We sell pool equipment to home owners under our own brand and have it made under contract.
We need a cordless tracked pool cleaning robot, because our customers no longer want a cable in the water.

1. Volume is 20,000 robots a year. Aim for 200 euros each ex works, with battery and without charger.
2. It cleans the floor, walls and waterline of private pools up to 200 m² and 3 m deep, and finds its own way.
3. It scrubs as well as sucks. The owner renews the worn scrubbing surface without tools.
4. One charge gives 3 hours of floor cleaning, at a rated power of about 65 W. Tell us what it gives on walls.
5. The pack is 22.2 V nominal, to suit our existing charger: 25.2 V, 1.8 A, barrel plug 5.5 x 2.5 mm.
6. It holds at least 3 litres of debris and stops sand of 0.2 mm. A removable fine filter stops dust of 5 microns. Debris stays inside when the robot stops.
7. The owner empties the filter from above without tools. Any cover over it bears a hand pull of 30 N when open.
8. Carton and shelf allow 480 mm long, 450 wide and 260 high. Dry mass is 12 kg at most. It is lifted out by one hand, and its water must run out by itself.
9. Electrical parts are IP68 at 3 m. Everything lives in chlorinated or salt water and stands in the sun.
10. Its drives stop when it is out of the water.
11. Our service centres can change the battery with hand tools.
12. The maker is a general contract manufacturer with sheet metal, electronics assembly, plastics and rubber moulding, machining, die casting, welding, extrusion and a toolroom. Fasteners, motors, seals and batteries come from catalogue suppliers.

---

**What the pool asks**

Two cases size this robot. On the floor it must last three hours. On a wall it must hold itself up with almost no weight to press it on. Out of the water it is 10 kg on a handle, plus the water still in its hull.

I start with coverage. At 13 m/min and a brush 286 mm wide it sweeps 3.7 m² a minute, so 200 m² takes 54 minutes without overlap. Three hours allow about three passes.

**One dry box, three shafts**

Battery, main board, two track motors and a pump motor must stay dry at 0.3 bar. Separate pods would need power cables and sealed connectors for each motor. I put everything into one box across the chassis, and only three shafts leave it, each through a greased two-lip seal.

A die-cast aluminium box with 2.5 mm walls would weigh the same as 4.4 mm of PBT-GF30 (2.7 x 2.5 against 1.53 x 4.4), but it needs coating against salt water. The price aim decides for the moulded box. Its floor is about 236 x 117 mm. As a clamped plate under 0.03 MPa it bends by 0.2 mm, at 0.5 x 0.03 x 117² / 4.4² = 11 MPa. The cover sits on a 3 mm silicone cord, squeezed to 2.3 mm by 18 screws.

Six cells in series give the 22.2 V, and two strings give 5.2 Ah, or 115 Wh. I count on 105 Wh.

The motors and boards lose some 20 W inside. Through 0.13 m² of wall, with an air film of 8 W/m²K, that puts the air in the box about 20 K above the pool.

**Water through the hull**

The filter stands ahead of the pump, so no leaf meets the propeller. Stacking it over the box fails on height: 3 litres over that plan need 109 mm on top of a box that ends 120 mm above the ground, and the pump's 38 mm duct then passes 260 mm. So the basket stands behind the box, and the pump draws from the whole hull.

Water enters a 150 x 30 mm slot in the floor, lifts a ribbed silicone flap and passes the basket walls. It leaves upward through a 55 mm duct. At an estimated 12 m³/h the slot sees 0.75 m/s. The flap drops when the pump stops and keeps the debris in.

The price of this layout is that every gap in the hull or round the basket door bypasses the filter. Shell and chassis therefore meet on one sloping plane, with tongues at nose and tail. Five lugs along each flank keep the shell's edge from being sucked in past the rim. The basket door carries a soft TPE fin all round, which is moulded onto it and wipes the basket's mouth.

The basket is welded to 180 micron woven mesh. A liner inside it carries 3 micron fleece over all four walls.

**Two motors for tracks and brush**

A third motor for the brush would add a seal, a driver and a gearhead. At 200 euros I take the brush from the tracks instead. Each front wheel carries a ring of 96 internal teeth, driven by an 18-tooth pinion, and a 48-tooth sun that turns the brush through an idler. The whole train lies inside the wheel, which is why the front wheel is the large one.

A 160 rpm gear motor gives 30 rpm at the wheel and 85 at the brush. Its 0.4 N m becomes 2.1 N m at the wheel before losses. I allow 0.3 N m for each brush half, which costs 0.3 x 48/17 = 0.85 N m. The rest is worth more than 10 N of pull per track, more than the tracks can grip under water.

A jammed brush is the worst case for the gears. The driver limits the motor to 0.6 N m, so 1.13 N m reaches the 17-tooth brush gear, or 107 N at its teeth. By the Lewis formula that is about 46 MPa over the 6.1 mm that mesh fully, against some 65 MPa yield for acetal. It will stand this for a moment, but not as a duty, so the controller must cut a stalled drive.

Wheels run on plastic bushes wetted by the pool, on 316 stainless axles that are held at both ends. The soft brush mat wraps round its core and buttons over six barbed tabs, so the owner changes it by hand. Its fins reach up to 1.6 mm below the floor line and fold as they sweep.

**Staying on the wall**

The jet leaves square to the tracks and presses them on. With 3.3 litres a second through 2,376 mm² it moves at 1.4 m/s and gives 4.7 N. The robot must therefore be nearly weightless in water, yet sink.

Three foam floats do this, two high in the front and one in the tail. They leave it about 1 N heavy by my estimate, with its lift above its centre of mass so that it lands on its tracks. I trim them for a bare robot that adds up to about 9.4 kg, and I put 10.5 kg on the data sheet. Every 100 g of growth costs up to 1 N on the wall unless foam is added.

**Moulds, and what they share**

At 20,000 a year nearly everything is injection moulded. Faces get about 1 degree of draft, ribs and deep cores 0.6. The chassis and side plates are PBT-GF30 because they carry the loads. Shell, nose and side covers are ASA for the sun, and the lid is smoked polycarbonate.

To save tools, tracks, wheels, gears, axles and brush cores are the same on both sides. Only side plates, covers, mats and front floats are handed. One stamped stainless strip clamps both the drain flaps and the inlet flap. Axles are turned and idler pins cold-headed.

**Panel, cables and sensors**

Button, lamps and charging socket sit on a raised panel, with their board in a welded tray. Two metal electrodes there tell water from air. One ultrasonic head looks forward through a horn in the nose, one looks out to the left.

Panel and heads plug into three sealed sockets in the box cover. No cable crosses a moving joint. The leads inside the box are looped, so its cover lifts by 130 mm while plugged in.

**Building and opening it**

The box is closed and tested at 0.5 bar from outside, then lowered into the chassis, where the drive shafts drop into open notches. Brush, side plates, gears, wheels, tracks and covers follow from each side. The box's four ear screws are tightened last, when the shafts have found their bushes. The shell goes on complete with panel, front floats and lid.

To change a battery, service takes out six shell screws, three plugs, the duct with its four screws, 18 cover screws, two strap screws and the battery's own plug. A drive motor is harder, because the running gear has to come off first. The welded panel is replaced whole.

**Against the brief**

- Volume: met by the choice of processes. Price: not costed, which must be done before release. The shared brush drive, the moulded box and the common left and right pieces serve it.
- Floor, walls and waterline: 200 m² is met on paper. Wall grip isn't shown yet and is to be tested: at a friction of 0.8 the jet's 4.7 N holds 3.8 N, against some 3 N of weight and drag, but under 10.7 m³/h it slips, so the flow through a loaded filter must be measured. With 0.11 litre less foam it would be some 4 N, too much for the jet. Only about 1 N of weight keeps the robot down, so whether it sinks must be checked. Sea water lifts its 9.3 litres by some 2.3 N more, and there it floats: the buyer must say how salty the pools are, and the foam be trimmed to that. The waterline is missed: the robot loses lift there, and the jet must get stronger; by how much has to be worked out from the lift lost there, and it may cost run time on walls. Navigation is to be tested.
- Scrubbing: met, with a driven brush at 85 rpm. Mat change: it needs no tools, but the force to button the mat on is to be tested.
- Run time: not shown yet on the floor. At 0.3 N m each the brush halves take 5.3 W, or 9.7 W at the motors' rated 55%. Pump at 2,400 rpm 20.5 W and boards 1.5 W make it 31.7 W, and 105 / 31.7 = 3.3 h with a new pack; below about 91% of its capacity it misses 3 hours. Gears and travel take more: if the drives measure over 13 W, the pump must slow down or the pack grow. Walls take the full 65 W and get 1.6 h.
- Voltage, charger and plug: met; six cells give 22.2 V, 25.2 V when full, and the socket is 5.5 x 2.5 mm.
- Debris: volume met, about 3.5 litres with the liner in. The meshes are finer than asked, but round a bare door I would expect some 7% of the flow to slip. Sand: not met yet at the basket's rear rim; elsewhere met by a sum and to be tested. The door's fin is 0.4 mm too wide for its gap and the door's skirt lets the front and side rims give by 0.3, so there the fin still presses by 0.1 mm and leaves sand no way round. The rear rim has no skirt. Two hinge lugs hold it with 0.2 mm of play, which leaves 0.2 mm for its bow under the pump's suction; how far it bows must be checked. The fin may make the latch harder to close, which is to be tested, and so is how well the flap keeps the debris in. Dust: not met yet. The fin doesn't stop dust that slips over the liner's rim, through 0.25 mm of play; how much does must be checked, and the liner must get soft lips at its rim and foot.
- Emptying: met; about 20 N on the tab opens the lid. The 30 N pull isn't met yet at the lid's corners and is to be tested. Pulled in the middle of the lid's tail, an arm sees 15 N x 200 mm / 91 mm³ = 33 MPa, but at a corner one arm may take all 30 N, or 66 MPa, about acetal's yield. The arms must get a stronger section, and their screws are unproven.
- Size: met, 427 x 405 x 230 mm over treads, brush, covers and charging cap. Mass: met at 10.5 kg.
- Draining: twelve slots lie near the tail, which hangs lowest from the front handle. Flow through them is to be tested.
- Lifting: there is a handle for one hand at the nose; its strength with water still in the hull is to be tested.
- IP68: to be tested on every box and panel, as is the box's temperature in a warm pool. Acetal needs a soak test in overdosed chlorine, the nickelled brass sockets one in salt water. For the sun, polycarbonate and TPU need UV-stable grades and a weathering test.
- Stop out of water: the electrodes provide for it; to be tested.
- Battery change: met with hand tools, but the box must then pass its pressure test again, while it sits in the chassis. The relief valve's nut is therefore glued into the cover: service unscrews the valve, screws a hand pump's M12 x 1.5 fitting into its place and draws 0.5 bar of vacuum. The valve's own sealing ring goes back untested. That stays open until service has a way to test it in place, such as a pressure cup.

The stronger jet, the stronger hinge arms and the liner's soft lips aren't in the model yet.

design.py (build123d, millimetres) builds the pieces and their assembly, and ends with product, the parts list, where each made piece names the folder of its shop programs. Its other words: bodies: what moves as one, the first standing still; joins: how the copies of a body hold; joints: a tree, each at 0 in the pose drawn; after: joints that move first; holds_by: the pair that keeps a setting, or hand, or load; stops: copies that meet at the end of a range; couples: gears, screws, belts and cables; rolls: how it runs on the floor; cables: drawn only; order: each copy with the way it comes from, and how far; show: about six seconds of the product at work; comes_out: pulls right out; along: threaded on before the wire is fixed; slings: cloth or cord fast to two bodies; digs: goes into the ground; limbs: a latch, tab or flap that bends as part of its piece; yearly: how many are made in a year; spec: the ratings, loads, sizes and flows of such a product; drives: what moves each axis. Part 1 of 4:

FILE: design.py
"""Cordless tracked pool cleaning robot. x across (to the robot's left), y to the rear, z up from the floor."""
import functools
import math

from build123d import *


DRAFT = math.tan(math.radians(1))
FINE_DRAFT = math.tan(math.radians(0.6))  # ribs, bores and deep cores
CUT = Mode.SUBTRACT
ACROSS = Plane.YZ  # outlines in (y, z), levels along +x
REARWARD = Plane((0, 0, 0), x_dir=(1, 0, 0), z_dir=(0, 1, 0))  # outlines in (x, -z), levels along +y

# ---------------------------------------------------------------- screws in plastic
BOSS_D, PILOT_D, PILOT_DEEP, CLEAR_D = 7.5, 2.8, 11.5, 3.9  # for 3.5 x 13
SMALL_BOSS_D, SMALL_PILOT_D, SMALL_PILOT_DEEP, SMALL_CLEAR_D = 6.2, 2.3, 8, 3.2  # for 2.9 x 9.5
TINY_BOSS_D, TINY_PILOT_D, TINY_PILOT_DEEP, TINY_CLEAR_D = 5, 1.75, 6, 2.4  # for 2.2 x 6.5

# ---------------------------------------------------------------- tracks and wheels; places are (y, z)
FRONT_AXLE, REAR_AXLE = (-130, 75), (170, 45.3)
FRONT_R, REAR_R = 66.7, 37  # inside of the track
TRACK_X, TRACK_WIDE, TRACK_THICK = 155, 45, 3.5
TREADS, TREAD_HIGH, TREAD_ROOT, TREAD_TIP = 61, 4.8, 8.4, 2.6  # a tooth lies under each tread
TRACK_TOOTH_HIGH, TRACK_TOOTH_ROOT, TRACK_TOOTH_TIP, TRACK_TOOTH_X = 2.5, 9, 6, (160, 190)
TRACK_STRETCH = 0.8  # the drums push the teeth out by this, which keeps the band taut
FRONT_COGS, REAR_COGS, COG_ROOT, COG_TIP = 28, 16, 4.6, 2.8  # on the middle line of the taut band, both wheels and its teeth have a pitch of 15.54
GEAR_X, GEAR_WIDE = 161, 7.6  # inner face of wheels and gears
WHEEL_WIDE, WHEEL_WEB, WHEEL_HUB, WHEEL_HUB_D, WHEEL_RIM = 28, (8, 11.4), (4, 24), 20, 2.9
AXLE_D, AXLE_PLAY, AXLE_X, AXLE_LONG, AXLE_TAP = 12, 0.2, 155.3, 32.5, 12  # M4 at both ends
BUSH_OD, BUSH_LONG, BUSH_FLANGE, BUSH_GRIP = 14, 9, 20, 0.08  # flanged plain bush 12 x 14 x 9
SHAFT_BUSH_OD, SHAFT_BUSH_LONG, SHAFT_BUSH_FLANGE, SHAFT_BUSH_X = 10, 5.5, 15, 153.7  # flanged plain bush 8 x 10 x 5.5

# ---------------------------------------------------------------- gears
MODULE, BACKLASH = 1.25, 0.25
RING_TEETH, PINION_TEETH, SUN_TEETH, IDLER_TEETH, BRUSH_TEETH = 96, 18, 48, 20, 17
MOTOR_AXIS = (FRONT_AXLE[0] + MODULE * (RING_TEETH - PINION_TEETH) / 2, FRONT_AXLE[1])
PINION_HUB_X, PINION_SEAT_X = 155, 165
IDLER_PIN_D, IDLER_PIN_LONG, IDLER_PIN_HEAD, IDLER_HUB, IDLER_RECESS = 6, 15.6, (10, 2), 3, 3
IDLER_SEAT_D, IDLER_SEAT_LONG = 5, 7.5  # the knurled end of the pin

# ---------------------------------------------------------------- brush
BRUSH_AXIS, BRUSH_R = (-165.5, 45), 46.6  # each fin folds by 1.6 as it sweeps the floor
MAT_X, MAT_LONG, MAT_R = 4, 139, 27.5
CORE_LONG, CORE_R, CORE_WALL, CORE_HEX, CORE_SOCKET = 141, 24, 3.6, 10, 18
FIN_ROWS, FIN_STEP, FIN_THICK = 11, 32.2, 1.5
FIN_FIRST = 270 - 3.5 * FIN_STEP  # degrees from +y toward +z; at rest two rows straddle the floor
FIN_PITCH, FIN_GAP, FIN_GAP_X, FIN_SHIFT = 46.5, 16.7, 18.5, 8.2
TABS, TAB_X, TAB_PITCH, TAB_WIDE, TAB_THICK, TAB_BARB, TAB_R = 6, 16.5, 22.8, 11.5, 2.4, 1.6, 36
LAP_R, LAP_GAP, LAP_ANGLE, LAP_PROUD = 24.9, 1.1, 10, 1.3  # where one end of the mat lies over the other
SUPPORT_THICK, SUPPORT_R, STUB_D, STUB_X = 3, 27.5, 10, 12
SUPPORT_SCREWS, SUPPORT_FOOT, SUPPORT_HEEL, SUPPORT_WING_X = (9, -105), 3, 10, 12

# ---------------------------------------------------------------- side plates and covers
PLATE_X, PLATE_WALL, PLATE_RIM_X, RIM_PLAY = 147.5, 4.4, 158.5, 0.3
PLATE_SCREWS, PLATE_SEAT_X = [(-140, 113), (-48, 32), (-42, 88), (112, 32), (112, 62)], 157
PLATE_POSTS, PLATE_POST_X = [(-12, 88), (42, 30)], 190
SKID_Y, SKID_IN, SKID_THICK, SKID_X, SKID_RIBS = (-80, 136), 6.7, 3.2, 189, (-28, 18, 58, 90)  # they back both runs of the track on steps and edges
AXLE_SEAT_X = 152  # under the axle's inner screw
COVER_X, COVER_FACE_X, COVER_SUNK_X, COVER_WALL = 191.5, 202.5, 199, 3.9
COVER_FRONT_PANEL = [(*FRONT_AXLE, 52), (-3, 33, 10), (-81, 107, 10)]
COVER_REAR_PANEL = [(*REAR_AXLE, 22), (19, 90, 9), (12, 84, 9), (66, 32.5, 9)]
HUB_CAP_D, HUB_CAP_THICK, HUB_WELL_D, HUB_FLOOR_X, HUB_CAP_GRIP = 26, 1.8, 22, (186.3, 190.3), 0.6

# ---------------------------------------------------------------- chassis and nose
CHASSIS_X, CHASSIS_Y, CHASSIS_Z, CHASSIS_WALL, CHASSIS_CORNER = 146.8, (-158.5, 201), 14, 4.4, 22
JOINT_Y, JOINT_Z, JOINT_SLOPE = -161, 126, -0.177  # the plane on which the shell is screwed down tight on the chassis
HOOD_R, HOOD_WALL = 49, 4  # round the brush
INLET, INLET_WALL, INLET_Z = (75, 66, 96), 2.8, (10, 55.6)  # half width, front, rear
DRAIN_X, DRAIN_Y, DRAIN_SLOTS, DRAIN_PITCH, DRAIN_WIDE = 58, (140, 164), 6, 13, 8
STRIP_PITCH, STRIP_LONG, STRIP_WIDE, STRIP_THICK, FLAP_THICK = 60, 78, 10, 0.91, 1.5
SPACER_D, SPACER_HIGH = 5.4, 1.3  # the strips bear on these, and squeeze the flaps by 0.2
DRAIN_SCREW_Y, DRAIN_FLAP = 128, (86, 48)
FLOOR_RIBS, FLOOR_RIB_THICK = (-120, -90, -60, -30, 30, 60, 90, 120), 2.6  # they tie the flat floor to the brush's hood
FLANK_RIBS, FLANK_RIB_THICK, FLANK_RIB_X, FLANK_RIB_DROP = (-58, -20, 15, 90, 155), 1.4, 133.5, 14  # they stiffen the flanks, and end under the box's flange
FLANK_LUG_X, FLANK_LUG_HIGH, FLANK_LUG_LEAD = (138, 143.2), 6, 1.5  # a lug on each rib keeps the shell's edge on the rim against the pump's suction
TONGUE_X, TONGUE_Y, TONGUE_HIGH = 90, 198, 5  # laps inside the shell's tail, and carries the robot when it hangs by its handle
FRONT_TONGUE_X, CLOSE = 139, 0.05  # a second tongue shuts the joint under the handle; the gap at faces that keep the pump from drawing round the filter
TAIL_FLOAT, TAIL_FLOAT_Z, TAIL_PEG, TAIL_PEG_Z = [(128, 176.5, 6), (108, 188.5, 6)], (27, 135), (45, 184), 52  # its left front and rear corners, which follow the shell's tail
NOSE_X, NOSE_WALL = 147, 2.8
NOSE_LINE = [(-190.5, 87), (-187.5, 96), (-181.5, 103.5), (-172, 115.5), (-160.5, 125.3)]  # (y, z): two flats and an arc
NOSE_SCREWS, NOSE_SCREW_Z = (35, 120), 104
HORN_Z, HORN_MOUTH, HORN_THROAT = 110.5, (-184, 15), (-160, 11)  # (y, radius)
SONAR_D, SONAR_LONG, SONAR_BACK = 20, 11, 8
SIDE_SONAR, SIDE_SONAR_X = (-93, 153), 151

# ---------------------------------------------------------------- sealed motor box
BOX_X, BOX_Y, BOX_CORNER, BOX_WALL = 118, (-103, 14), 6, 4.4  # the room at the flange
BOX_FLOOR_Z, BOX_RIM_Z, BOX_TOP_Z, BOX_FLANGE, BOX_FLANGE_THICK = 30, 100, 120, 15, 4
BOX_SCREW_OUT, BOX_SCREW_PITCH, BOX_END_SCREWS = 10.5, 41, (-55, -18)
BOX_EARS = [(100, -124), (124, 35)]
GASKET_AT, GASKET_WIDE, GASKET_HIGH, GROOVE_WIDE, GROOVE_DEEP = 3.8, 2.6, 3, 4, 2.3
MOTOR_FACE_X, MOTOR_SEAT, MOTOR_PCD, MOTOR_PILOT_D = 117, 6, 31, 12  # 37 mm gearhead: M3 on a 31 circle
SHOULDER_D, SCREW_RING_SEAT, FACE_TAP = 4, (5.6, 1.3), 9  # each shoulder screw seats on the motor; an O-ring 4 x 1 seals round it, squeezed by a fifth whatever the preload
GEARHEAD_D, GEARHEAD_LONG, MOTOR_D, MOTOR_LONG, SHAFT_D = 37, 34, 36, 50, 8
JOURNAL_D, JOURNAL_FLAT, JOURNAL_X = 7.7, 6.8, 135  # beyond its seal the shaft is 0.3 under its bush, which closes by 0.08 when pressed in and by 0.04 when soaked
SEAL_OD, SEAL_WIDE, SEAL_GRIP, SEAL_BOSS_D, SEAL_BOSS_LONG = 16, 7, 0.2, 22.5, 7.5  # shaft seals with two lips, greased between
BATTERY, BATTERY_Y, PAD_THICK = (112, 68, 38), -24, 4  # 6S2P of 18650 cells
STRAP, STRAP_SCREW_X = (140, 64, 1.52), 63  # it covers the cells, and keeps the leads and the pump motor's heat off them
PANEL_SOCKET, SONAR_SOCKETS, VALVE_AT = (70, -34), [(84, -6), (104, -34)], (60, -78)  # in the cover; the front sonar's, then the side sonar's
M12_SOCKET, M8_SOCKET = (12, 16, 19, 10), (8, 10, 13, 8)  # the plug's thread, the thread through the wall, flats, length; IEC 61076-2
M12_PLUG, M8_PLUG = (14.5, 8.5, 44), (10, 6.5, 32)  # diameter, reach of the thread, length
GLAND_D, GLAND_WALL, GLAND_NUT = 12, 2, 18  # M12 x 1.5, for the panel's gland and the relief valve
BOARD_AT, BOARD, BOARD_Z, BOARD_HOLES, BOARD_THICK = (-70, -45), (84, 104), 109.5, (37, 47), 1.6
PLUGS = {"right drive": (-35, -61), "left drive": (-35, -37), "pump": (-35, -14), "side sonar": (-46, 1), "front sonar": (-59, 1), "panel": (-76, 1),
         "battery": (-101, -27)}  # under the board

# ---------------------------------------------------------------- pump
PUMP_Y = -19
PUMP_FACE_Z, PUMP_D, PUMP_LONG, PUMP_SHAFT_D, PUMP_FLAT = 140, 42, 60, 6, 5.4
IMPELLER_Z, IMPELLER_HIGH, IMPELLER_SEAT, IMPELLER_R, IMPELLER_HUB_D = 165, 22, 8, 26.3, 13.5
BLADES, BLADE_SWEEP, BLADE_PITCH, BLADE_Z = 3, 88, 48, 11
DUCT_Z, DUCT_TOP, DUCT_WALL, DUCT_SCREW = 162, 199.5, 2.4, 27.5
SPIGOT_HIGH, SPIGOT_WALL = 3.2, 1.2  # enters the outlet's throat
GUARD_R, GUARD_FINGERS, GUARD_D, GUARD_Z = 45.5, 44, 2.3, 121  # a cage round the intake, whose gaps pass no cable
OUTLET_R, OUTLET_Z, DISH_R = 27.5, (200, 210.3), 34
BARS, BAR_PITCH, BAR_THICK, BAR_Z = 5, 9.5, 1.8, (203, 209.5)
STRUTS, STRUT_THICK, STRUT_Z = [(2, 14), (-13, -3)], 1.5, 206  # in the inner and the outer bays: y from the middle, at the inner and the outer bar

# ---------------------------------------------------------------- shell and lid
SHELL_WALL, LID_WALL, SHELL_FOOT_Z = 3.1, 3, 20
# Lines round one half of the hull, from the middle of the nose to the middle of the tail
HULL_FOOT = [(0, -195.5), (55, -194.5), (100, -190.5), (131.5, -178), (145, -157), (147.2, -122), (147.4, -80), (147.4, -20), (147.4, 50), (147.4, 115),
             (147.2, 167), (141.5, 194), (116, 201.5), (60, 202), (0, 202)]
HULL_BELT = [(0, -193, 184), (54, -192, 184), (99, -188, 183), (129.5, -176, 178), (143, -156, 173), (145.4, -122, 165), (145.7, -80, 156), (145.8, -20, 148),
             (145.9, 50, 138), (146, 115, 128), (146, 166, 118), (140.5, 192.5, 112), (115, 200.3, 112), (60, 201, 112), (0, 201, 112)]
HULL_WAIST = [(0, -185, 192), (53, -184, 192), (93, -179, 192), (118, -164, 190), (132, -141, 186), (139, -112, 182), (141.5, -76, 174), (143, -20, 167),
              (143, 50, 158), (142, 115, 154), (140.5, 158, 153), (133, 186, 152), (108, 195, 152), (57, 196, 152), (0, 196, 152)]
HULL_KNEE = [(0, -177), (50, -176), (88, -171), (111, -157), (123, -135), (130, -108), (134, -74), (137, -20), (136, 50), (133.5, 112), (130, 150), (120, 177),
             (96, 185), (50, 186), (0, 186)]
WAIST_STEP = 1.2
DECK = [(-195, 193), (-145, 196.5), (-100, 202), (-38, 208.5), (16, 212), (120, 208), (200, 202)]  # (y, z) along the middle
DECK_CROWN = 1.8  # fall at 100 from the middle
CANOPY_FOOT = [(0, -39), (45, -39), (85, -37), (112, -30), (129, -10), (135.5, 20), (135.5, 70), (134.5, 120), (132, 156), (119.5, 180), (90, 187.5), (45, 188), (0, 188)]
CANOPY = [(-45, 212.5), (-12, 218.3), (16, 220.5), (72, 220), (123, 218), (160, 215), (190, 210)]  # (y, z) along the middle
CANOPY_CROWN, CANOPY_MIDDLE = 3.4, 74  # fall at 100 from the middle; its centre
CHIN_Y, CHIN_Z, CHIN_SLOPE, CHIN_END, CHIN_LEAN, CHIN_COVE = -161, 162, -0.42, -60, 0.17, 7  # the wall under the handle, and the crease above it
HANDLE_X, HANDLE_Y, HANDLE_R, HANDLE_FLOOR_Z = 75, -160.5, 17.5, 160
VENTS, VENT_LONG, VENT_WIDE = [(101.5, -153.6), (106.6, -151.1), (111.7, -148.6), (96.6, -166.6), (101.7, -164.5), (106.8, -162.4)], 6.6, 2.6
SCOOP = [(22, 122, 6), (98, 108, 6), (98, 131, 6), (13, 147, 6), (5, 139, 6)]  # in each flank
SHELL_FRONT_SCREW, SHELL_TOWERS, TOWER_Z, TOWER_D = (60, -151), [(120.5, 58), (120.5, 122)], 170, 16.5
LID_Y, LID_Z, LID_SLOPE, LID_SEAM, LID_GAP = 16, 205.5, -0.095, 1, CLOSE  # the lid's front edge, and the plane of its rim
LID_LAP, BAFFLE_Y = 1.2, 171.8  # the shell's shelf under the lid's front edge, and the wall that shuts the finger recess off
BAY_X, BAY_Y, BAY_CORNER = 110, (24, 169), 12  # opening under the lid
LID_POSTS, LID_POST_D = [(56, 72), (56, 123)], 12
GRIP = [(140, 213.5), (165, 212.7), (188.4, 210.9)]  # (y, z) along the lift tab
GRIP_X, GRIP_FLARE = 37, 24
CATCH_Y, CATCH_THICK, CATCH_WIDE, CATCH_EYE, CATCH_BARB = 168.6, 2, 18, (11, 4), 1.1
PIVOT, LID_OPEN, ARM_R, ARM_THICK, ARM_WIDE, ARM_FOOT = (-10, 210), 100, 30, 7, 12, 3.6
ARM_X, ARM_SCREW_Y, ARM_SCREW_PITCH, ARM_TOP_Z, ARM_STOP_Z = 56, 32, 22, 210, 216.5
BRACKET_Y, BRACKET_Z, BRACKET_PITCH, HINGE_PIN_D, HINGE_PIN_LONG = -22, 200, 29, 4, 20
FLOAT_PLAN, FLOAT_Z, FLOAT_PEGS, PEG_D = [(12, -130, 10), (118.5, -130, 10), (118.5, -98, 10), (26, -98, 10)], (122, 176), [(50, -129), (113, -108)], 10

# ---------------------------------------------------------------- control panel
PANEL_X, PANEL_Y, PANEL_Z, PANEL_R, PANEL_THICK = 70, -82, 211, 22.3, 2.5
TRAY_R, TRAY_Z, TRAY_WALL, TRAY_EARS = 25.3, (180, 205.7), 2.4, (45, 32)
PANEL_BOARD_Z, PANEL_BOARD_END, PANEL_BOARD_R, PANEL_SCREWS = 202, 52, 21.5, [(-55, 15), (-55, -15), (46, 12), (46, -12)]
CHARGE_PLUG_X = 34
BUTTON_D, BUTTON_PROUD = 23, 2.8
BUTTON_FLANGE, CUP_DEEP, CUP_WALL = (29, 2), 1.6, 2  # the flange is squeezed by a fifth
DIAPHRAGM_D, DIAPHRAGM_THICK, STEM_D, SWITCH_HIGH = 10, 1.2, 3.5, 5
LAMP_X, MODE_LAMP_Y, STATE_LAMP_Y = (-26, -8.7, 8.7, 26), 8, -9.5
ELECTRODE, ELECTRODE_D, ELECTRODE_HEAD, ELECTRODE_LONG = (35, -19), 2, (3.8, 0.8), 12
NECK_D, NECK_HIGH, SOCKET_D, SOCKET_FLATS = 24, 9, 12, 11  # M24 x 2 round a 5.5 x 2.5 socket, which two flats keep from turning
CAP_R, CAP_HIGH, CAP_LOBES, CAP_TURN, CAP_STUD = 21, 15, 4, -48, (3.4, 5.2)
CAP_HOLLOW = (35, 20)  # from the cap's axis to the middle of each finger hollow, and its radius
CAP_RING_SEAT = (14.55, 1.55)  # radius and depth for an O-ring 24 x 2
TETHER_Y, TETHER_WIDE, TETHER_THICK = -132, 3, 1.4

# ---------------------------------------------------------------- filter basket
BASKET_X, BASKET_Y, BASKET_Z, BASKET_CORNER, BASKET_WALL = 107, (33, 163), (36, 198), 10, 2.6
WINDOW_Z, WINDOW_WIDE, WINDOW_PITCH = [(46, 107), (113, 174)], 39, 45
MESH_THICK, COLLAR_Z, FLAP_SCREW_Y, INLET_FLAP = 0.5, 58, 111, (168, 57)
COLLAR_PLAY, COLLAR_WALL = 0.15, 2.2  # the collar's shoulder sits on the rim of the chassis's inlet
FLAP_RIBS, FLAP_RIB_PITCH, FLAP_RIB, FLAP_RIB_Y = 9, 18, (2, 5), (13, 48)  # they bridge the inlet: 240 mm of water bend the flap by 1.3
LINER_PLAY, LINER_WALL, LINER_TOP_Z, LINER_TAB = 0.25, 2, 181, 30
DOOR_THICK, DOOR_FLANGE_THICK, DOOR_PIN_D, DOOR_PIN_LONG = 6, 2, 3, 10
DOOR_PIVOT, KNUCKLE_R, KNUCKLE_X, LUG_X, DOOR_OPEN = (163.8, 203.8), 3.4, (22, 29.7), (30, 34), 264  # over the rear rim, which the lugs hold in; the open door leaves the whole mouth free
SKIRT_PLAY, SKIRT_WALL, SKIRT_LEAD, SKIRT_END_Y, LATCH_SLIT = 0.3, 1.8, 0.8, 152, 1.5  # the door's skirt holds the front and side rims in against the pressure across the filter
LATCH_Z, LATCH_THICK, LATCH_WIDE, LATCH_EYE, LATCH_BARB = 178, 1.6, 22, (12, 6), 1.5
DOOR_BARS_X, DOOR_BAR_Y = (0, 56, 84), 90
DOOR_SEAL_ROOM, DOOR_SEAL_BAND, DOOR_SEAL_GRIP, DOOR_SEAL_Z, DOOR_FIN_Z = 1.4, 0.6, 0.4, (193, 197), (195, 195.5)  # a soft fin on the door wipes the basket's mouth; its grip exceeds the skirt's play


# ================================================================ features
def polar(r, degrees, centre=(0, 0)):
    return (centre[0] + r * math.cos(math.radians(degrees)), centre[1] + r * math.sin(math.radians(degrees)))


def both(*places):
    """Each place and its mirror image across the middle."""
    return [(s * p[0], *p[1:]) for p in places for s in (1, -1)]


def oblong(x0, x1, y0, y1, r):
    return [(x1 - r, y0 + r, r), (x1 - r, y1 - r, r), (x0 + r, y1 - r, r), (x0 + r, y0 + r, r)]


def outline(circles, grow=0.0, z=0.0):
    """The taut line round circles (u, v, r) that are listed anticlockwise, grown all round."""
    if len(circles) == 1:
        return Wire.make_circle(circles[0][2] + grow, Plane((*circles[0][:2], z)))
    ways = [math.degrees(math.atan2(b[1] - a[1], b[0] - a[0]) - math.acos((a[2] - b[2]) / math.dist(a[:2], b[:2]))) for a, b in zip(circles, circles[1:] + circles[:1])]
    edges = []
    for k, (c, after) in enumerate(zip(circles, circles[1:] + circles[:1])):
        sweep = (ways[k] - ways[k - 1]) % 360
        edges.append(Edge.make_three_point_arc(*[(*polar(c[2] + grow, ways[k] - sweep * f, c), z) for f in (1, 0.5, 0)]))
        edges.append(Edge.make_line(*[(*polar(p[2] + grow, ways[k], p), z) for p in (c, after)]))
    return Wire(edges)


def stack(circles, levels, on=Plane.XY, smooth=False):
    """A solid through one outline at several levels (height, growth)."""
    return on.location * Solid.make_loft([outline(circles, grow, z) for z, grow in levels], ruled=not smooth)


def drafted(circles, z0, z1, grow=0.0, on=Plane.XY, draft=DRAFT):
    """An outline drawn from z0, where it is full size, to z1, narrowing by the draft."""
    return stack(circles, [(z0, grow), (z1, grow - abs(z1 - z0) * draft)], on)


def rib(a, b, thick, root, tip, on=Plane.XY):
    """A drafted rib from a to b; thick at its tip."""
    return drafted([(*a, thick / 2), (*b, thick / 2)], tip, root, on=on, draft=-FINE_DRAFT)


def turned(points, at=(0, 0), on=Plane.XY):
    """A profile of (radius, height) revolved about an upright axis."""
    return on.location * Pos(*at) * Solid.revolve(Face(Wire.make_polygon([(r, 0, z) for r, z in points])), 360, Axis.Z)


def pin(at, d, z0, z1, on=Plane.XY, draft=0.0):
    """A cylinder, or a cone that is d across at z0 and narrows toward z1."""
    return turned([(0, z0), (d / 2, z0), (d / 2 - abs(z1 - z0) * draft, z1), (0, z1)], at, on)


def boss(at, d, root, tip, on=Plane.XY):
    return pin(at, d, tip, root, on, -FINE_DRAFT)


def bore(at, d, mouth, floor, on=Plane.XY, lead=0.4, draft=0.0):
    """A cored hole with a lead-in at its mouth."""
    way = math.copysign(lead, floor - mouth)
    return turned([(0, mouth), (d / 2 + lead, mouth), (d / 2, mouth + way), (d / 2 - abs(floor - mouth) * draft, floor), (0, floor)], at, on)


def pilot(at, d, mouth, floor, on=Plane.XY):
    """The hole for a screw that cuts its own thread."""
    return bore(at, d, mouth, floor, on, draft=FINE_DRAFT)


def slab(points, x0, x1, on=ACROSS):
    """A polygon drawn straight through, from x0 to x1."""
    return on.location * Solid.extrude(Face(Wire.make_polygon([(*p, x0) for p in points])), (0, 0, x1 - x0))


def block(x0, x1, y0, y1, z0, z1):
    return Solid.make_box(abs(x1 - x0), abs(y1 - y0), abs(z1 - z0), Plane((min(x0, x1), min(y0, y1), min(z0, z1))))


def pair(*shapes):
    return [s for shape in shapes for s in (shape, shape.mirror(Plane.YZ))]


def bridge(low, z0, high, z1, on=Plane.XY):
    """A solid between two polygons at two levels."""
    return on.location * Solid.make_loft([Wire.make_polygon([(*p, z) for p in points]) for points, z in ((low, z0), (high, z1))], ruled=True)


def posts(places, base, root, tip, tower=0.0, small=False):
    """Tall screw bosses on a wall between base and root, cored from its far side; tower: the diameter of a wider foot."""
    d, hole, deep = (SMALL_BOSS_D, SMALL_PILOT_D, SMALL_PILOT_DEEP) if small else (BOSS_D, PILOT_D, PILOT_DEEP)
    add([boss(p, d, tip - deep - 2 if tower else root, tip) for p in places])
    if tower:
        add([boss(p, tower, root, tip - deep) for p in places])
    add([boss(p, (tower or d + 0.4) - 4.4, base - 1, tip - deep - 2.4) for p in places], mode=CUT)
    add([pilot(p, hole, tip, tip - deep) for p in places], mode=CUT)


def gear_face(teeth, addendum=1.0, dedendum=1.25, play=BACKLASH / 2):
    """Involute teeth of 20 degrees, one centred on +x."""
    pitch = MODULE * teeth / 2
    base, tip, root = pitch * math.cos(math.radians(20)), pitch + addendum * MODULE, pitch - dedendum * MODULE
    roll = lambda r: math.tan(math.acos(min(1, base / r))) - math.acos(min(1, base / r))
    half = lambda r: math.degrees((math.pi * MODULE / 2 - play) / (2 * pitch) + roll(pitch) - roll(r))
    flank = [max(root, base), pitch, tip]
    edges = []
    for k in range(teeth):
        middle = k * 360 / teeth
        up, down = ([polar(r, middle + way * half(r)) for r in flank] for way in (-1, 1))
        edges += [Edge.make_three_point_arc(*up), Edge.make_line(up[2], down[2]), Edge.make_three_point_arc(*down)]
        floor = [polar(root, middle + half(root)), polar(root, middle + 360 / teeth - half(root))]
        edges.append(Edge.make_line(*floor))
        if root < base:
            edges += [Edge.make_line(down[0], floor[0]), Edge.make_line(polar(root, middle - half(root)), up[0])]
    return Face(Wire(edges))


def toothed(teeth, wide):
    """A gear whose teeth are chamfered at their outer end, where the next gear slides into mesh."""
    tip = MODULE * (teeth / 2 + 1) + 0.2
    return Solid.extrude(gear_face(teeth), (0, 0, wide)) & turned([(0, -1), (tip, -1), (tip, wide - 1), (tip - 2, wide), (0, wide)])


def flatted(d, flat, z0, z1, lead=0.0):
    """A round shaft, or a bore with a lead-in at z0, with one flat toward +x."""
    return (bore((0, 0), d, z0, z1, lead=lead) if lead else pin((0, 0), d, z0, z1)) - block(flat - d / 2, d, -d, d, z0, z1)


def two_flats(d, flats, z0, z1):
    return pin((0, 0), d, z0, z1) & block(-flats / 2, flats / 2, -d, d, z0, z1)


# ================================================================ sculpted surfaces
def along(table, s):
    """A smooth curve through a table of (s, value)."""
    rates = [(b[1] - a[1]) / (b[0] - a[0]) for a, b in zip(table, table[1:])]
    slopes = [rates[0], *((p + q) / 2 for p, q in zip(rates, rates[1:])), rates[-1]]
    k = max(0, min(len(rates) - 1, sum(s > row[0] for row in table) - 1))
    h = table[k + 1][0] - table[k][0]
    t = (s - table[k][0]) / h
    return (1 + 2 * t) * (1 - t) ** 2 * table[k][1] + t * (1 - t) ** 2 * h * slopes[k] + t * t * (3 - 2 * t) * table[k + 1][1] + t * t * (t - 1) * h * slopes[k + 1]


def deck_z(x, y):
    return along(DECK, y) - DECK_CROWN * (x / 100) ** 2


def canopy_z(x, y):
    return along(CANOPY, y) - CANOPY_CROWN * abs(x / 100) ** 3.5


def lid_z(y):
    return LID_Z + LID_SLOPE * (y - LID_Y)


def joint_z(y):
    return JOINT_Z + JOINT_SLOPE * (y - JOINT_Y)


def chin_z(y):
    return CHIN_Z + CHIN_SLOPE * (y - CHIN_Y)


def blend(start, knee, end, weight, steps):
    """Rings on conic arcs from one ring to another, drawn toward a third."""
    return [[(a * (1 - t) ** 2 + k * (2 * weight * t * (1 - t)) + b * t * t) / ((1 - t) ** 2 + 2 * weight * t * (1 - t) + t * t)
             for a, k, b in zip(start, knee, end)] for t in steps]


def dome(start, knee, height, centre, edge, weight):
    """Rings that rise from start, turn at the knee and close over a top of the given height."""
    def drawn_in(f):
        return [Vector(x, y, height(x, y)) for x, y in ((p[0] * f, centre + (p[1] - centre) * f) for p in knee)]
    flat = [Vector(p.X, p.Y, height(0, centre)) for p in drawn_in(0.06)]
    return [*blend(start, drawn_in(1), drawn_in(edge), weight, [k / 8 for k in range(9)]), *(drawn_in(edge + (0.06 - edge) * k / 6) for k in range(1, 6)), flat]


def inset(rings, wall):
    """The rings moved inward, square to the surface that they span."""
    out = []
    for i, ring in enumerate(rings):
        loop = [Vector(-ring[1].X, ring[1].Y, ring[1].Z), *ring, Vector(-ring[-2].X, ring[-2].Y, ring[-2].Z)]
        moved = []
        for j, p in enumerate(ring):
            round_way = (loop[j + 2] - p).normalized() + (p - loop[j]).normalized()
            up_way = sum(((rings[k + 1][j] - rings[k][j]).normalized() for k in (i - 1, i) if 0 <= k < len(rings) - 1), Vector())
            normal = round_way.cross(up_way).normalized()
            moved.append(p - (Vector(0, 0, 1) if i == len(rings) - 1 else Vector(normal.X, normal.Y, 0) if i == 0 else normal) * wall)
        out.append(moved)
    return out


def skin(bands, plan, seams):
    """A solid through bands of half rings, each mirrored and closed; bands meet in a crease. Seams: the points at which a ring is parted into patches."""
    whole = lambda ring: [*(Vector(-p.X, p.Y, p.Z) for p in ring[:0:-1]), *ring[:-1]]
    guide = whole([Vector(*p[:2]) for p in plan])
    run = [0.0]
    for a, b in zip(guide, guide[1:] + guide[:1]):
        run.append(run[-1] + (b - a).length / 100)
    knots = [0, *sorted(len(plan) - 1 + way * k for k in seams for way in (1, -1)), len(guide)]

    def wire(ring):
        points = whole(ring) + whole(ring)[:1]
        line = Edge.make_spline(points[:-1], periodic=True, parameters=run).geom_adaptor()
        slope = lambda k: (Vector(line.DN(run[k], 1)) + Vector(line.DN(run[-1 - k], 1)).rotate(Axis.X, 180)) / 2  # the same on both sides
        return Wire([Edge.make_spline(points[a:b + 1], [slope(a), slope(b)], parameters=run[a:b + 1], scale=False) for a, b in zip(knots, knots[1:])])
    faces = [face for band in bands for face in Shell.make_loft([wire(ring) for ring in band], ruled=len(band) == 2).faces()]
    return Solid(Shell([*faces, Face(wire(bands[0][0])), Face(wire(bands[-1][-1]))])).fix()


@functools.cache
def hull(wall=0.0):
    """The body under the canopy; with wall, the room inside it."""
    foot = [Vector(x, y, SHELL_FOOT_Z) for x, y in HULL_FOOT]
    belt, waist = [Vector(*p) for p in HULL_BELT], [Vector(*p) for p in HULL_WAIST]
    hip = [b + (f - b).normalized() * (w - b).length for f, b, w in zip(foot, belt, waist)]
    lower = [foot, *blend(hip, belt, waist, 1, (0, 0.25, 0.5, 0.75, 1))]
    ledge = [w + Vector(k[0] - w.X, k[1] - w.Y, 0).normalized() * WAIST_STEP + Vector(0, 0, 0.8 * WAIST_STEP) for w, k in zip(waist, HULL_KNEE)]
    upper = dome(ledge, HULL_KNEE, deck_z, LID_Y, 0.8, 1.3)
    if not wall:
        return skin([lower[:2], lower[1:], [waist, ledge], upper[:9], upper[8:]], HULL_WAIST, (2, 5, 8, 11))
    rings = inset(lower + upper[1:], wall)
    return skin([rings[:2], rings[1:6], rings[5:14], rings[13:]], HULL_WAIST, (2, 5, 8, 11))


@functools.cache
def canopy(wall=0.0):
    """The raised top: outlet in front, lid behind."""
    foot = [Vector(x, y, lid_z(y) - 12) for x, y in CANOPY_FOOT]
    knee = [(x * 0.995, CANOPY_MIDDLE + (y - CANOPY_MIDDLE) * 0.99) for x, y in CANOPY_FOOT]
    rings = dome(foot, knee, canopy_z, CANOPY_MIDDLE, 0.78, 1.5)
    if wall:
        rings = inset(rings, wall)
    skirt = [Vector(p.X * 1.003, y, lid_z(y) - 28 - wall) for p in rings[0] for y in [CANOPY_MIDDLE + (p.Y - CANOPY_MIDDLE) * 1.003]]
    return skin([[skirt, rings[0]], rings[:9], rings[8:]], CANOPY_FOOT, (2, 6, 9))


# ================================================================ shell, lid and nose
FAR = 260  # beyond every piece


def island(wall=0.0):
    """The plinth of the control panel, with its hollow skirt."""
    if wall:
        top = PANEL_Z - wall
        edges = list(Wire.make_polygon([(r, 0, z) for r, z in ((25.7, top), (26.3, 205.5), (29, 202.5), (33, 199.1), (38.8, 195.8), (46, 192.9))], close=False).edges())
    else:
        top = PANEL_Z
        edges = [Edge.make_three_point_arc((25, 0, top), (26.6, 0, top - 0.4), (27.8, 0, top - 1.6)),
                 Edge.make_three_point_arc((27.8, 0, top - 1.6), (36, 0, 200.9), (48, 0, 195.8))]
    first, last = edges[0] @ 0, edges[-1] @ 1
    half = Face(Wire([*edges, *Wire.make_polygon([last, (last.X, 0, 188 - wall), (0, 0, 188 - wall), (0, 0, top), first], close=False).edges()]))
    end = Pos(PANEL_X, PANEL_Y) * Solid.revolve(Rot(Z=-90) * half, 180, Axis.Z)
    sides = [Solid.extrude(Pos(-PANEL_X, PANEL_Y) * Rot(Z=turn) * half, (2 * PANEL_X, 0, 0)) for turn in (90, -90)]
    return end.fuse(end.mirror(Plane.YZ), *sides)


def lid_zone(wall=0.0):
    """What the lid takes from the shell; with wall, that and the ledge and bulkhead round it."""
    front = LID_Y - LID_SEAM / 2 - wall * 0.7
    return slab([(front + 0.8, lid_z(front) - wall), (FAR, lid_z(FAR) - wall), (FAR, FAR), (front, FAR), (front, ARM_STOP_Z)], -FAR, FAR)


def handle_slot(wall=0.0):
    line = [(-HANDLE_X, HANDLE_Y, HANDLE_R), (HANDLE_X, HANDLE_Y, HANDLE_R)]
    return stack(line, [(HANDLE_FLOOR_Z - wall, wall - 3), (205, wall + 0.8)])


def dish(wall=0.0):
    """The outlet's throat and the dish round it."""
    low, high = OUTLET_Z
    throat = [(OUTLET_R - 0.2 + wall, low)] if wall else [(OUTLET_R, low), (OUTLET_R - 0.1, BAR_Z[0])]
    flare = [(r + wall, z - wall * 0.7) for r, z in ((OUTLET_R, high), (OUTLET_R + 3.3, high + 1), (OUTLET_R + 4.6, high + 3))]
    return turned([(0, low), *throat, *flare, (DISH_R + 0.6 + wall, 224), (0, 224)], (0, PUMP_Y))


def vents():
    reach = (VENT_LONG - VENT_WIDE) / 2
    slots = [drafted([(x, y - reach, VENT_WIDE / 2), (x, y + reach, VENT_WIDE / 2)], 197, 186.5, 0.05) for x, y in both(*VENTS)]
    return [*slots, drafted([(PANEL_X, TETHER_Y - 2, 1.9), (PANEL_X, TETHER_Y + 2, 1.9)], 202, 192)]


def chin_face(z):
    return CHIN_Y - (z - CHIN_Z) * FINE_DRAFT


def chin(wall=0.0):
    """The square-cornered skirt under the crease; its flanks lean in to meet the hull."""
    def section(front):
        place = lambda z: chin_face(z) + wall if front else CHIN_END - 2 * wall
        knee = joint_z(place(JOINT_Z)) + 3
        heights = (90 + wall, knee, chin_z(CHIN_Y if front else CHIN_END) - wall * 1.5)
        flank = [(CHASSIS_X + 0.2 - wall - lean * (z - joint_z(place(z)) - 3), place(z), z) for z, lean in zip(heights, (DRAFT, 0, CHIN_LEAN))]
        return Wire.make_polygon([*flank, *[(-x, y, z) for x, y, z in flank[::-1]]])
    return Solid.make_loft([section(True), section(False)], ruled=True)


def under_chin(grow=0.0):
    """The finger room under the handle."""
    with BuildSketch(mode=Mode.PRIVATE) as room:
        Polygon((-FAR, 0), (chin_face(0) + grow, 0), (CHIN_Y + grow, CHIN_Z + grow), (-FAR, chin_z(-FAR) + grow), align=None)
        fillet(room.vertices().sort_by_distance((CHIN_Y, CHIN_Z))[0], CHIN_COVE)
    return Pos(X=-FAR) * ACROSS.location * Solid.extrude(room.face(), (0, 0, 2 * FAR))


def hollowed(body, room):
    """A body less a room that lies wholly inside it and is open at their common foot."""
    (foot, *outside), (mouth, *lining) = (solid.faces().sort_by(Axis.Z) for solid in (body, room))
    return Solid(Shell([*outside, *lining, Face(foot.outer_wire(), [mouth.outer_wire()])])).fix()


def under_joint(drop=0.0):
    return slab([(-FAR, -40), (FAR, -40), (FAR, joint_z(FAR) - drop), (-FAR, joint_z(-FAR) - drop)], -FAR, FAR)


def shell_body():
    with BuildPart() as body:
        add(hull())
        add(chin())
        add(canopy())
        add(island())
        add(turned([(0, 200), (43, 200), (41, 205), (36, 208.6), (34, 211.4), (32.6, 212.2), (0, 212.2)], (0, PUMP_Y)))  # the outlet's rim
        add(pin(SIDE_SONAR, SONAR_D + 2.8, SIDE_SONAR_X - 1.6, 142.5, ACROSS, -3 * DRAFT))
        add(lid_zone(), mode=CUT)
        shelf = LID_Y + LID_SEAM / 2 + LID_LAP
        add(canopy(LID_WALL + 3 * CLOSE) & slab([(LID_Y - 1, LID_Z - 1), (shelf + 0.3, LID_Z - 1), (shelf, 222), (LID_Y - 1, 222)], -FAR, FAR))
    return body.part


def shell_room(wall=SHELL_WALL):
    """The room under the shell's walls, less the bosses that hang in it."""
    with BuildPart() as room:
        add(hull(wall))
        add(canopy(wall))
        add(island(wall))
        add(turned([(0, 190), (39 - wall, 190), (38.5 - wall, 206 - wall / 2), (34.6 - wall / 2, 211.6 - wall), (0, 211.6 - wall)], (0, PUMP_Y)))
        add(chin(wall))
        add([lid_zone(wall), handle_slot(wall)], mode=CUT)
        add([dish(wall), *[boss(p, BOSS_D, 208, TOWER_Z) for p in both(*SHELL_TOWERS)]], mode=CUT)
        add(slab([(chin_face(120) - 0.1, 120), (CHIN_Y + 2.4, 120), (CHIN_Y + 2.4 + 85 * FINE_DRAFT, 205), (CHIN_Y - 0.55, 205), (CHIN_Y - 0.1, CHIN_Z)],
                 -FAR, FAR), mode=CUT)  # wall under the handle
        add([*[boss(p, BOSS_D, 215, TRAY_SEAT_Z) for p in TRAY_SCREWS], *[boss(p, PEG_D, 210, FLOAT_Z[1] - 20) for p in both(*FLOAT_PEGS)]], mode=CUT)
        add([boss(p, BOSS_D, 222, BRACKET_Z) for p in BRACKET_SCREWS], mode=CUT)
    return room.part


def scoop():
    """A shallow panel in the flank that runs out toward the tail."""
    floor = Plane((144.1, 10, 130), x_dir=(0.022, 1, 0), z_dir=(1, -0.022, 0.022))
    return stack([(y - 10, z - 130, r) for y, z, r in SCOOP], [(0, -0.5), (4, 2.4)], floor)


TRAY_SCREWS = [(x, PANEL_Y + way * TRAY_EARS[1]) for x in (TRAY_EARS[0], -TRAY_EARS[0]) for way in (1, -1)]
BRACKET_SCREWS = both(*[(ARM_X + way * BRACKET_PITCH / 2, BRACKET_Y) for way in (1, -1)])
ARM_SCREWS = both(*[(ARM_X + way * ARM_SCREW_PITCH / 2, ARM_SCREW_Y) for way in (1, -1)])
TRAY_SEAT_Z = TRAY_Z[0] + 3
CATCH_Z = lid_z(BAY_Y[1]) - SHELL_WALL - 1.8  # the sill of the catch's eye


def make_shell():
    with BuildPart() as shell:
        add(hollowed(shell_body(), shell_room()))
        add([under_joint(), handle_slot()], mode=CUT)
        add(under_chin(), mode=CUT)
        add(dish(), mode=CUT)
        bars = [(x, math.sqrt((OUTLET_R + 0.7) ** 2 - x * x)) for x in ((k - (BARS - 1) / 2) * BAR_PITCH for k in range(BARS))]
        add([rib((x, PUMP_Y - reach), (x, PUMP_Y + reach), BAR_THICK, *BAR_Z) for x, reach in bars])
        add(pair(*[rib((k * BAR_PITCH, PUMP_Y + inner), ((k + 1) * BAR_PITCH, PUMP_Y + outer), STRUT_THICK, BAR_Z[0], STRUT_Z) for k, (inner, outer) in enumerate(STRUTS)]))
        add([*vents(), *pair(scoop()), pin(SIDE_SONAR, SONAR_D + 0.2, 135, 155, ACROSS)], mode=CUT)
        add(drafted([(-PANEL_X, PANEL_Y, PANEL_R + 0.2), (PANEL_X, PANEL_Y, PANEL_R + 0.2)], 207, 213, draft=-DRAFT), mode=CUT)
        add(drafted(oblong(-BAY_X, BAY_X, *BAY_Y, BAY_CORNER), 182, 210, draft=-FINE_DRAFT), mode=CUT)
        add(pair(drafted(oblong(ARM_X - ARM_WIDE / 2 - 1, ARM_X + ARM_WIDE / 2 + 1, 8, 30, 0.5), 195, ARM_STOP_Z),
                 block(ARM_X - ARM_WIDE / 2 - 0.6, ARM_X + ARM_WIDE / 2 + 0.6, LID_Y - LID_SEAM / 2, 30, ARM_STOP_Z, 222)), mode=CUT)  # ways for the hinge arms
        nose, edge = CATCH_Y - 0.2 - CATCH_BARB, BAY_Y[1] + 0.1
        barb = [(edge + 2, -0.2), (edge, -0.3), (nose, 1.15), (nose, 1.55), (edge - 0.2, 3.3), (edge + 2.2, 3.3)]  # 40 degrees under it: a pull of some 20 N on the tab opens the lid
        add(slab([(y, CATCH_Z + z) for y, z in barb], 0.5 - CATCH_EYE[0] / 2, CATCH_EYE[0] / 2 - 0.5))
        add([*[pin(p, CLEAR_D, 155, 165) for p in both(SHELL_FRONT_SCREW)],
             *[pilot(p, PILOT_D, TOWER_Z, lid_z(p[1]) - SHELL_WALL - 0.4) for p in both(*SHELL_TOWERS)],
             *[pilot(p, PILOT_D, TRAY_SEAT_Z, deck_z(*p) - 2) for p in TRAY_SCREWS],
             *[pilot(p, SMALL_PILOT_D, BRACKET_Z, BRACKET_Z + 10) for p in BRACKET_SCREWS],
             *[pin(p, PEG_D - 3.6, FLOAT_Z[1] - 21, deck_z(*p) - 4.5, draft=FINE_DRAFT) for p in both(*FLOAT_PEGS)]], mode=CUT)
    return shell.part


def grip(wall=0.0):
    """The lift tab: a hood that rises out of the lid's tail."""
    def section(y, z):
        edge, top = GRIP_X - wall * 0.4, z - wall
        foot = (edge + GRIP_FLARE - wall * 0.6, y, top - 21)
        flank = Edge.make_spline([(edge - 4, y, top), (edge + 5, y, top - 4.5), (edge + 13 - wall * 0.6, y, top - 12), foot], tangents=[(1, 0, 0), (1, 0, -0.7)])
        base = Wire.make_polygon([foot, (foot[0] + 1, y, 175 - wall), (-foot[0] - 1, y, 175 - wall), (-foot[0], y, foot[2])], close=False)
        return Wire([Edge.make_line((4 - edge, y, top), (edge - 4, y, top)), flank, *base.edges(), flank.mirror(Plane.YZ)])
    rows = [*GRIP[:-1], (GRIP[-1][0] + wall, GRIP[-1][1])]
    return Solid.make_loft([section(y, z) for y, z in rows])


def over_ledge():
    return slab([(LID_Y + LID_SEAM / 2, lid_z(LID_Y) + LID_GAP), (FAR, lid_z(FAR) + LID_GAP), (FAR, FAR), (LID_Y + LID_SEAM / 2, FAR)], -FAR, FAR)

def make_lid():
    with BuildPart() as lid:
        add(grip())
        add(canopy())
        with BuildPart(mode=CUT):
            add(canopy(LID_WALL))
            add(grip(LID_WALL) & block(-FAR, FAR, BAFFLE_Y, FAR, 0, FAR))
            add(rib((-FAR, BAFFLE_Y), (FAR, BAFFLE_Y), 1.7, 222, 180), mode=CUT)  # stands on the ledge
            add(pair(rib((ARM_X - 4, PIVOT[0] + ARM_R + 1.5), (ARM_X + 4, PIVOT[0] + ARM_R + 1.5), 2, 222, ARM_TOP_Z)), mode=CUT)  # heels on the hinge arms
            add([boss(p, LID_POST_D, 222, 206) for p in both(*LID_POSTS)], mode=CUT)
            add([boss(p, SMALL_BOSS_D, 222, ARM_TOP_Z) for p in ARM_SCREWS], mode=CUT)
        add(over_ledge(), mode=Mode.INTERSECT)
        add([pin(p, LID_POST_D, 206, BASKET_Z[1] + 0.1, draft=FINE_DRAFT) for p in both(*LID_POSTS)])  # hold the basket down
        add([pin(p, LID_POST_D - 3.6, BASKET_Z[1], canopy_z(*p) - LID_WALL - 0.6, draft=FINE_DRAFT) for p in both(*LID_POSTS)], mode=CUT)
        add([pilot(p, SMALL_PILOT_D, ARM_TOP_Z, ARM_TOP_Z + 7.5) for p in ARM_SCREWS], mode=CUT)
        face, back = CATCH_Y - 0.2, CATCH_Y - CATCH_THICK + 0.2
        root = canopy_z(0, CATCH_Y) - LID_WALL + 0.8
        add(bridge(*[v for z, half, front, rear in ((CATCH_Z - 2, CATCH_WIDE / 2 - 0.3, back, face), (root, CATCH_WIDE / 2, back - 0.5, face + 0.3))
                     for v in ([(-half, front), (half, front), (half, rear), (-half, rear)], z)]))  # the catch
        add(slab([(back, CATCH_Z - 2), (back + 0.1, CATCH_Z - 5), (face - 0.9, CATCH_Z - 5), (face, CATCH_Z - 2)], 0.3 - CATCH_WIDE / 2, CATCH_WIDE / 2 - 0.3))
        add(block(-CATCH_EYE[0] / 2, CATCH_EYE[0] / 2, back - 1, face + 1, CATCH_Z, CATCH_Z + CATCH_EYE[1]), mode=CUT)
    return lid.part


def make_hinge_arm():
    """Goose neck, about its pivot; x along the pin."""
    reach, rise = LID_Y - LID_SEAM / 2 - PIVOT[0], ARM_STOP_Z - PIVOT[1]
    shut = math.degrees(math.atan2(rise, reach) - math.asin(ARM_THICK / 2 / math.hypot(reach, rise))) - LID_OPEN
    screw, top, middle = ARM_SCREW_Y - PIVOT[0], ARM_TOP_Z - PIVOT[1], ARM_R + ARM_THICK / 2
    with BuildPart() as arm:
        with BuildSketch(ACROSS):
            SlotArc(Edge.make_three_point_arc(polar(middle, shut), polar(middle, -45), polar(middle, -6.5)), ARM_THICK)
            SlotCenterPoint(polar(middle / 2, shut), polar(middle, shut), ARM_THICK)
            Circle(4.2)
        extrude(amount=ARM_WIDE / 2, both=True)
        with BuildSketch(Plane.XY.offset(top)):
            with Locations((0, screw)):
                SlotCenterToCenter(ARM_SCREW_PITCH, 11)
            with Locations((0, (screw + ARM_R) / 2)):
                Rectangle(ARM_WIDE, screw - ARM_R)
        extrude(amount=-ARM_FOOT)
        add([pin((way * ARM_SCREW_PITCH / 2, screw), SMALL_CLEAR_D, top - 4, top + 1) for way in (1, -1)], mode=CUT)
        add(pin((0, 0), HINGE_PIN_D + 0.3, -ARM_WIDE, ARM_WIDE, ACROSS), mode=CUT)
        web, flange = 1.4, 1.9  # cored from both sides
        add(pair(drafted([(*polar(r, shut), ARM_THICK / 2 - flange) for r in (7, middle)], ARM_WIDE, web, on=ACROSS)), mode=CUT)
        groove = stack([(0, 0, ARM_R + ARM_THICK - flange)], [(web, -0.1), (ARM_WIDE, 0)], ACROSS) - stack([(0, 0, ARM_R + flange)], [(web, 0.1), (ARM_WIDE, 0)], ACROSS)
        add(pair(groove & block(0, ARM_WIDE, -1.6, 40, -40, -ARM_FOOT - 0.3)), mode=CUT)
    return arm.part


def make_hinge_bracket():
    """Fork under the shell, about the pivot."""
    screw, top = BRACKET_Y - PIVOT[0], BRACKET_Z - PIVOT[1]
    with BuildPart() as bracket:
        with BuildSketch(Plane.XY.offset(top)):
            with Locations((0, screw)):
                SlotCenterToCenter(BRACKET_PITCH, 10)
        extrude(amount=-3)
        with BuildSketch(ACROSS):
            Circle(4.2)
            Polygon((screw - 3, top - 3), (4.5, top - 3), (4.2, 0), (-3, 2.9), (screw - 3, top), align=None)
        cheeks = extrude(amount=HINGE_PIN_LONG, both=True, mode=Mode.PRIVATE)
        inner, outer, lean = ARM_WIDE / 2 + 0.3, HINGE_PIN_LONG / 2, 20 * FINE_DRAFT
        add(pair(cheeks & slab([(inner - lean, 20), (outer + lean, 20), (outer - lean, -20), (inner + lean, -20)], -20, 20, REARWARD)))
        add([pin((way * BRACKET_PITCH / 2, screw), SMALL_CLEAR_D, top - 4, top + 1) for way in (1, -1)], mode=CUT)
        add(pin((0, 0), HINGE_PIN_D - 0.06, -HINGE_PIN_LONG, HINGE_PIN_LONG, ACROSS), mode=CUT)
    return bracket.part


def make_float_left():
    """Closed-cell foam of 60 g/l, pushed on two pegs of the shell. With a hull of PBT-GF30 at 1.53 g/cm3 the floats leave the robot about 1 N heavy in water,
    with its lift above its centre of mass: it lands on its tracks, and the jet holds it on a wall."""
    low, high = FLOAT_Z
    with BuildPart() as foam:
        add(stack(FLOAT_PLAN, [(low, -3.5), (low + 2.5, -1), (high, 0)]))
        add([pin(p, PEG_D * 0.96, high - 23, high + 1, draft=-FINE_DRAFT) for p in FLOAT_PEGS], mode=CUT)
    return foam.part


def make_float_right():
    with BuildPart() as foam:
        add(mirror(make_float_left(), Plane.YZ, mode=Mode.PRIVATE))
    return foam.part


def make_tail_float():
    """Trims the tail, so that what the robot weighs in water acts midway between its axles."""
    low, high = TAIL_FLOAT_Z
    with BuildPart() as foam:
        add(drafted([*TAIL_FLOAT, *[(-x, y, r) for x, y, r in TAIL_FLOAT[::-1]]], low, high, draft=FINE_DRAFT))
        add([pin(p, PEG_D * 0.96, TAIL_PEG_Z + 2, low - 1, draft=-FINE_DRAFT) for p in both(TAIL_PEG)], mode=CUT)
    return foam.part


def nose_body(wall=0.0):
    """All that lies behind the nose's face; with wall, behind its inner face."""
    a, b, c, d, e = [(y + wall * dy, z - wall * dz) for (y, z), (dy, dz) in zip(NOSE_LINE, ((1.05, 0), (0.9, 0.5), (0.76, 0.65), (0.72, 0.7), (0.55, 0.9)))]
    back = CHASSIS_Y[0] - 0.4 + 10 * wall
    corners = [e, (back, e[1] + 0.1), (back, a[1] - wall), (a[0] - wall / 3, a[1] - wall), b, c]
    return ACROSS.location * Solid.extrude(Face(Wire([Edge.make_three_point_arc(*[(*p, -NOSE_X - wall) for p in (c, d, e)]),
            *Wire.make_polygon([(*p, -NOSE_X - wall) for p in corners], close=False).edges()])), (0, 0, 2 * (NOSE_X + wall)))


def horn(wall=0.0):
    (mouth, wide), (throat, narrow) = HORN_MOUTH, HORN_THROAT
    flare = (wide - narrow) / (throat - mouth)
    line = [(wide + 10 * flare + wall, mouth - 10), (narrow + wall, throat), (SONAR_D / 2 + 0.05 + wall * 1.2, throat), (SONAR_D / 2 + 0.18 + wall, throat + SONAR_LONG)]
    return turned([(0, mouth - 10), *line, (0, throat + SONAR_LONG)], (0, -HORN_Z), REARWARD)


def drain(wall=0.0):
    """A gutter in the horn's floor."""
    return drafted([(0, -99, 1.2), (0, -94.5, 1.2)], -192, wall - 171, wall, REARWARD)


NOSE_SEAT_Y = CHASSIS_Y[0] + (JOINT_Z - NOSE_SCREW_Z) * FINE_DRAFT - 0.04
NOSE_BOSSES = both(*[(x, -NOSE_SCREW_Z) for x in NOSE_SCREWS])


def make_nose():
    with BuildPart() as nose:
        add([horn(2.2), drain(1.8), *[boss(p, BOSS_D, -184, NOSE_SEAT_Y, REARWARD) for p in NOSE_BOSSES]])
        add(nose_body(NOSE_WALL / 2), mode=Mode.INTERSECT)
        add(nose_body() - nose_body(NOSE_WALL))
        add([horn(), drain()], mode=CUT)
        add([pilot(p, PILOT_D, NOSE_SEAT_Y, NOSE_SEAT_Y - 18, REARWARD) for p in NOSE_BOSSES], mode=CUT)
    return nose.part


# ================================================================ tracks, wheels and gears
WHEELS = [(*FRONT_AXLE, FRONT_R), (*REAR_AXLE, REAR_R)]
TOP_RUN = 90 - math.degrees(2 * math.atan((FRONT_R - REAR_R) / (REAR_AXLE[0] - FRONT_AXLE[0])))  # direction that the upper run faces
RUN = REAR_AXLE[0] - FRONT_AXLE[0]
FRONT_BEND, REAR_BEND = FRONT_R + TRACK_THICK / 2, REAR_R + TRACK_THICK / 2  # the band keeps its length on its middle line
LEGS = [math.pi * FRONT_BEND / 2, RUN, math.radians(90 + TOP_RUN) * REAR_BEND, RUN, math.radians(180 - TOP_RUN) * FRONT_BEND]
TRACK_PITCH = sum(LEGS) / TREADS
SLANT = (TOP_RUN - 90) / 2  # of the line through both axles; the teeth lie alike on both sides of it, so that one track serves left and right
FIRST_TOOTH = TRACK_PITCH + math.radians(SLANT) * FRONT_BEND


def on_track(s):
    """Where the track's inside is, s along its middle line from its foremost point by way of the floor; local +x points outward."""
    for leg, length in enumerate(LEGS):
        if s <= length:
            break
        s -= length
    centre, r, start = [(FRONT_AXLE, FRONT_R, 180), (FRONT_AXLE, FRONT_R, 270), (REAR_AXLE, REAR_R, 270), (REAR_AXLE, REAR_R, TOP_RUN), (FRONT_AXLE, FRONT_R, TOP_RUN)][leg]
    facing = start if leg % 2 else start + math.degrees(s / (r + TRACK_THICK / 2))
    return Location(polar(s * (leg % 2), facing + 90, polar(r, facing, centre)), facing)


def make_track():
    """In (y, z), z from its inner edge."""
    top, high = TRACK_THICK + TREAD_HIGH, TRACK_TOOTH_HIGH + TRACK_STRETCH
    with BuildPart(mode=Mode.PRIVATE) as tread:
        with BuildSketch():
            with BuildLine():
                for way in (1, -1):
                    ThreePointArc((TRACK_THICK - 0.25, way * TREAD_ROOT / 2), (TRACK_THICK + 1.5, way * 2.3), (top - 0.6, way * TREAD_TIP / 2))
                    Line((TRACK_THICK - 0.25, way * TREAD_ROOT / 2), (1, way * TREAD_ROOT / 2))
                ThreePointArc((top - 0.6, TREAD_TIP / 2), (top, 0), (top - 0.6, -TREAD_TIP / 2))
                Line((1, TREAD_ROOT / 2), (1, -TREAD_ROOT / 2))
            make_face()
        extrude(amount=TRACK_WIDE)
        with BuildSketch(Plane.XZ):
            with Locations((0, TRACK_WIDE / 2)):
                RectangleRounded(2 * top + 0.4, TRACK_WIDE, 4.5)
        extrude(amount=TREAD_ROOT, both=True, mode=Mode.INTERSECT)
    tooth = slab([(0.8, -TRACK_TOOTH_ROOT / 2 - 0.4), (0.8, TRACK_TOOTH_ROOT / 2 + 0.4), (-high, TRACK_TOOTH_TIP / 2), (-high, -TRACK_TOOTH_TIP / 2)],
                 *[x - TRACK_X for x in TRACK_TOOTH_X], Plane.XY)
    with BuildPart() as track:
        extrude(Face(outline(WHEELS, TRACK_THICK), [outline(WHEELS)]), TRACK_WIDE, dir=(0, 0, 1))
        with Locations(*[on_track(FIRST_TOOTH + k * TRACK_PITCH) for k in range(TREADS)]):
            add(tread.part)
            add(tooth)
    return track.part


def wheel(r, cogs, first, spokes):
    """Drum, cogs, web and spokes that both wheels have; z outward from the inner face."""
    drum, (web, part) = r - TRACK_TOOTH_HIGH, WHEEL_WEB
    ends = [(0, -part * FINE_DRAFT), (part, 0), (WHEEL_WIDE, (part - WHEEL_WIDE) * FINE_DRAFT)]
    cog = lambda g: [(drum - 1.2, -COG_ROOT / 2 - 0.5 - g), (r - 0.2 + g, -COG_TIP / 2 - 1.4 * g), (r - 0.2 + g, COG_TIP / 2 + 1.4 * g),
                     (drum - 1.2, COG_ROOT / 2 + 0.5 + g)]
    add(stack([(0, 0, drum)], ends))
    with PolarLocations(0, cogs, first):
        add(Solid.make_loft([Wire.make_polygon([(*p, z) for p in cog(1.3 * g)]) for z, g in ends], ruled=True))
    add(pin((0, 0), 2 * (drum - WHEEL_RIM), WHEEL_WIDE + 0.01, part, draft=FINE_DRAFT), mode=CUT)
    with PolarLocations(0, spokes, first):
        add(rib((WHEEL_HUB_D / 2 - 1, 0), (drum - WHEEL_RIM, 0), 1.8, part - 1, WHEEL_HUB[1] - 1))
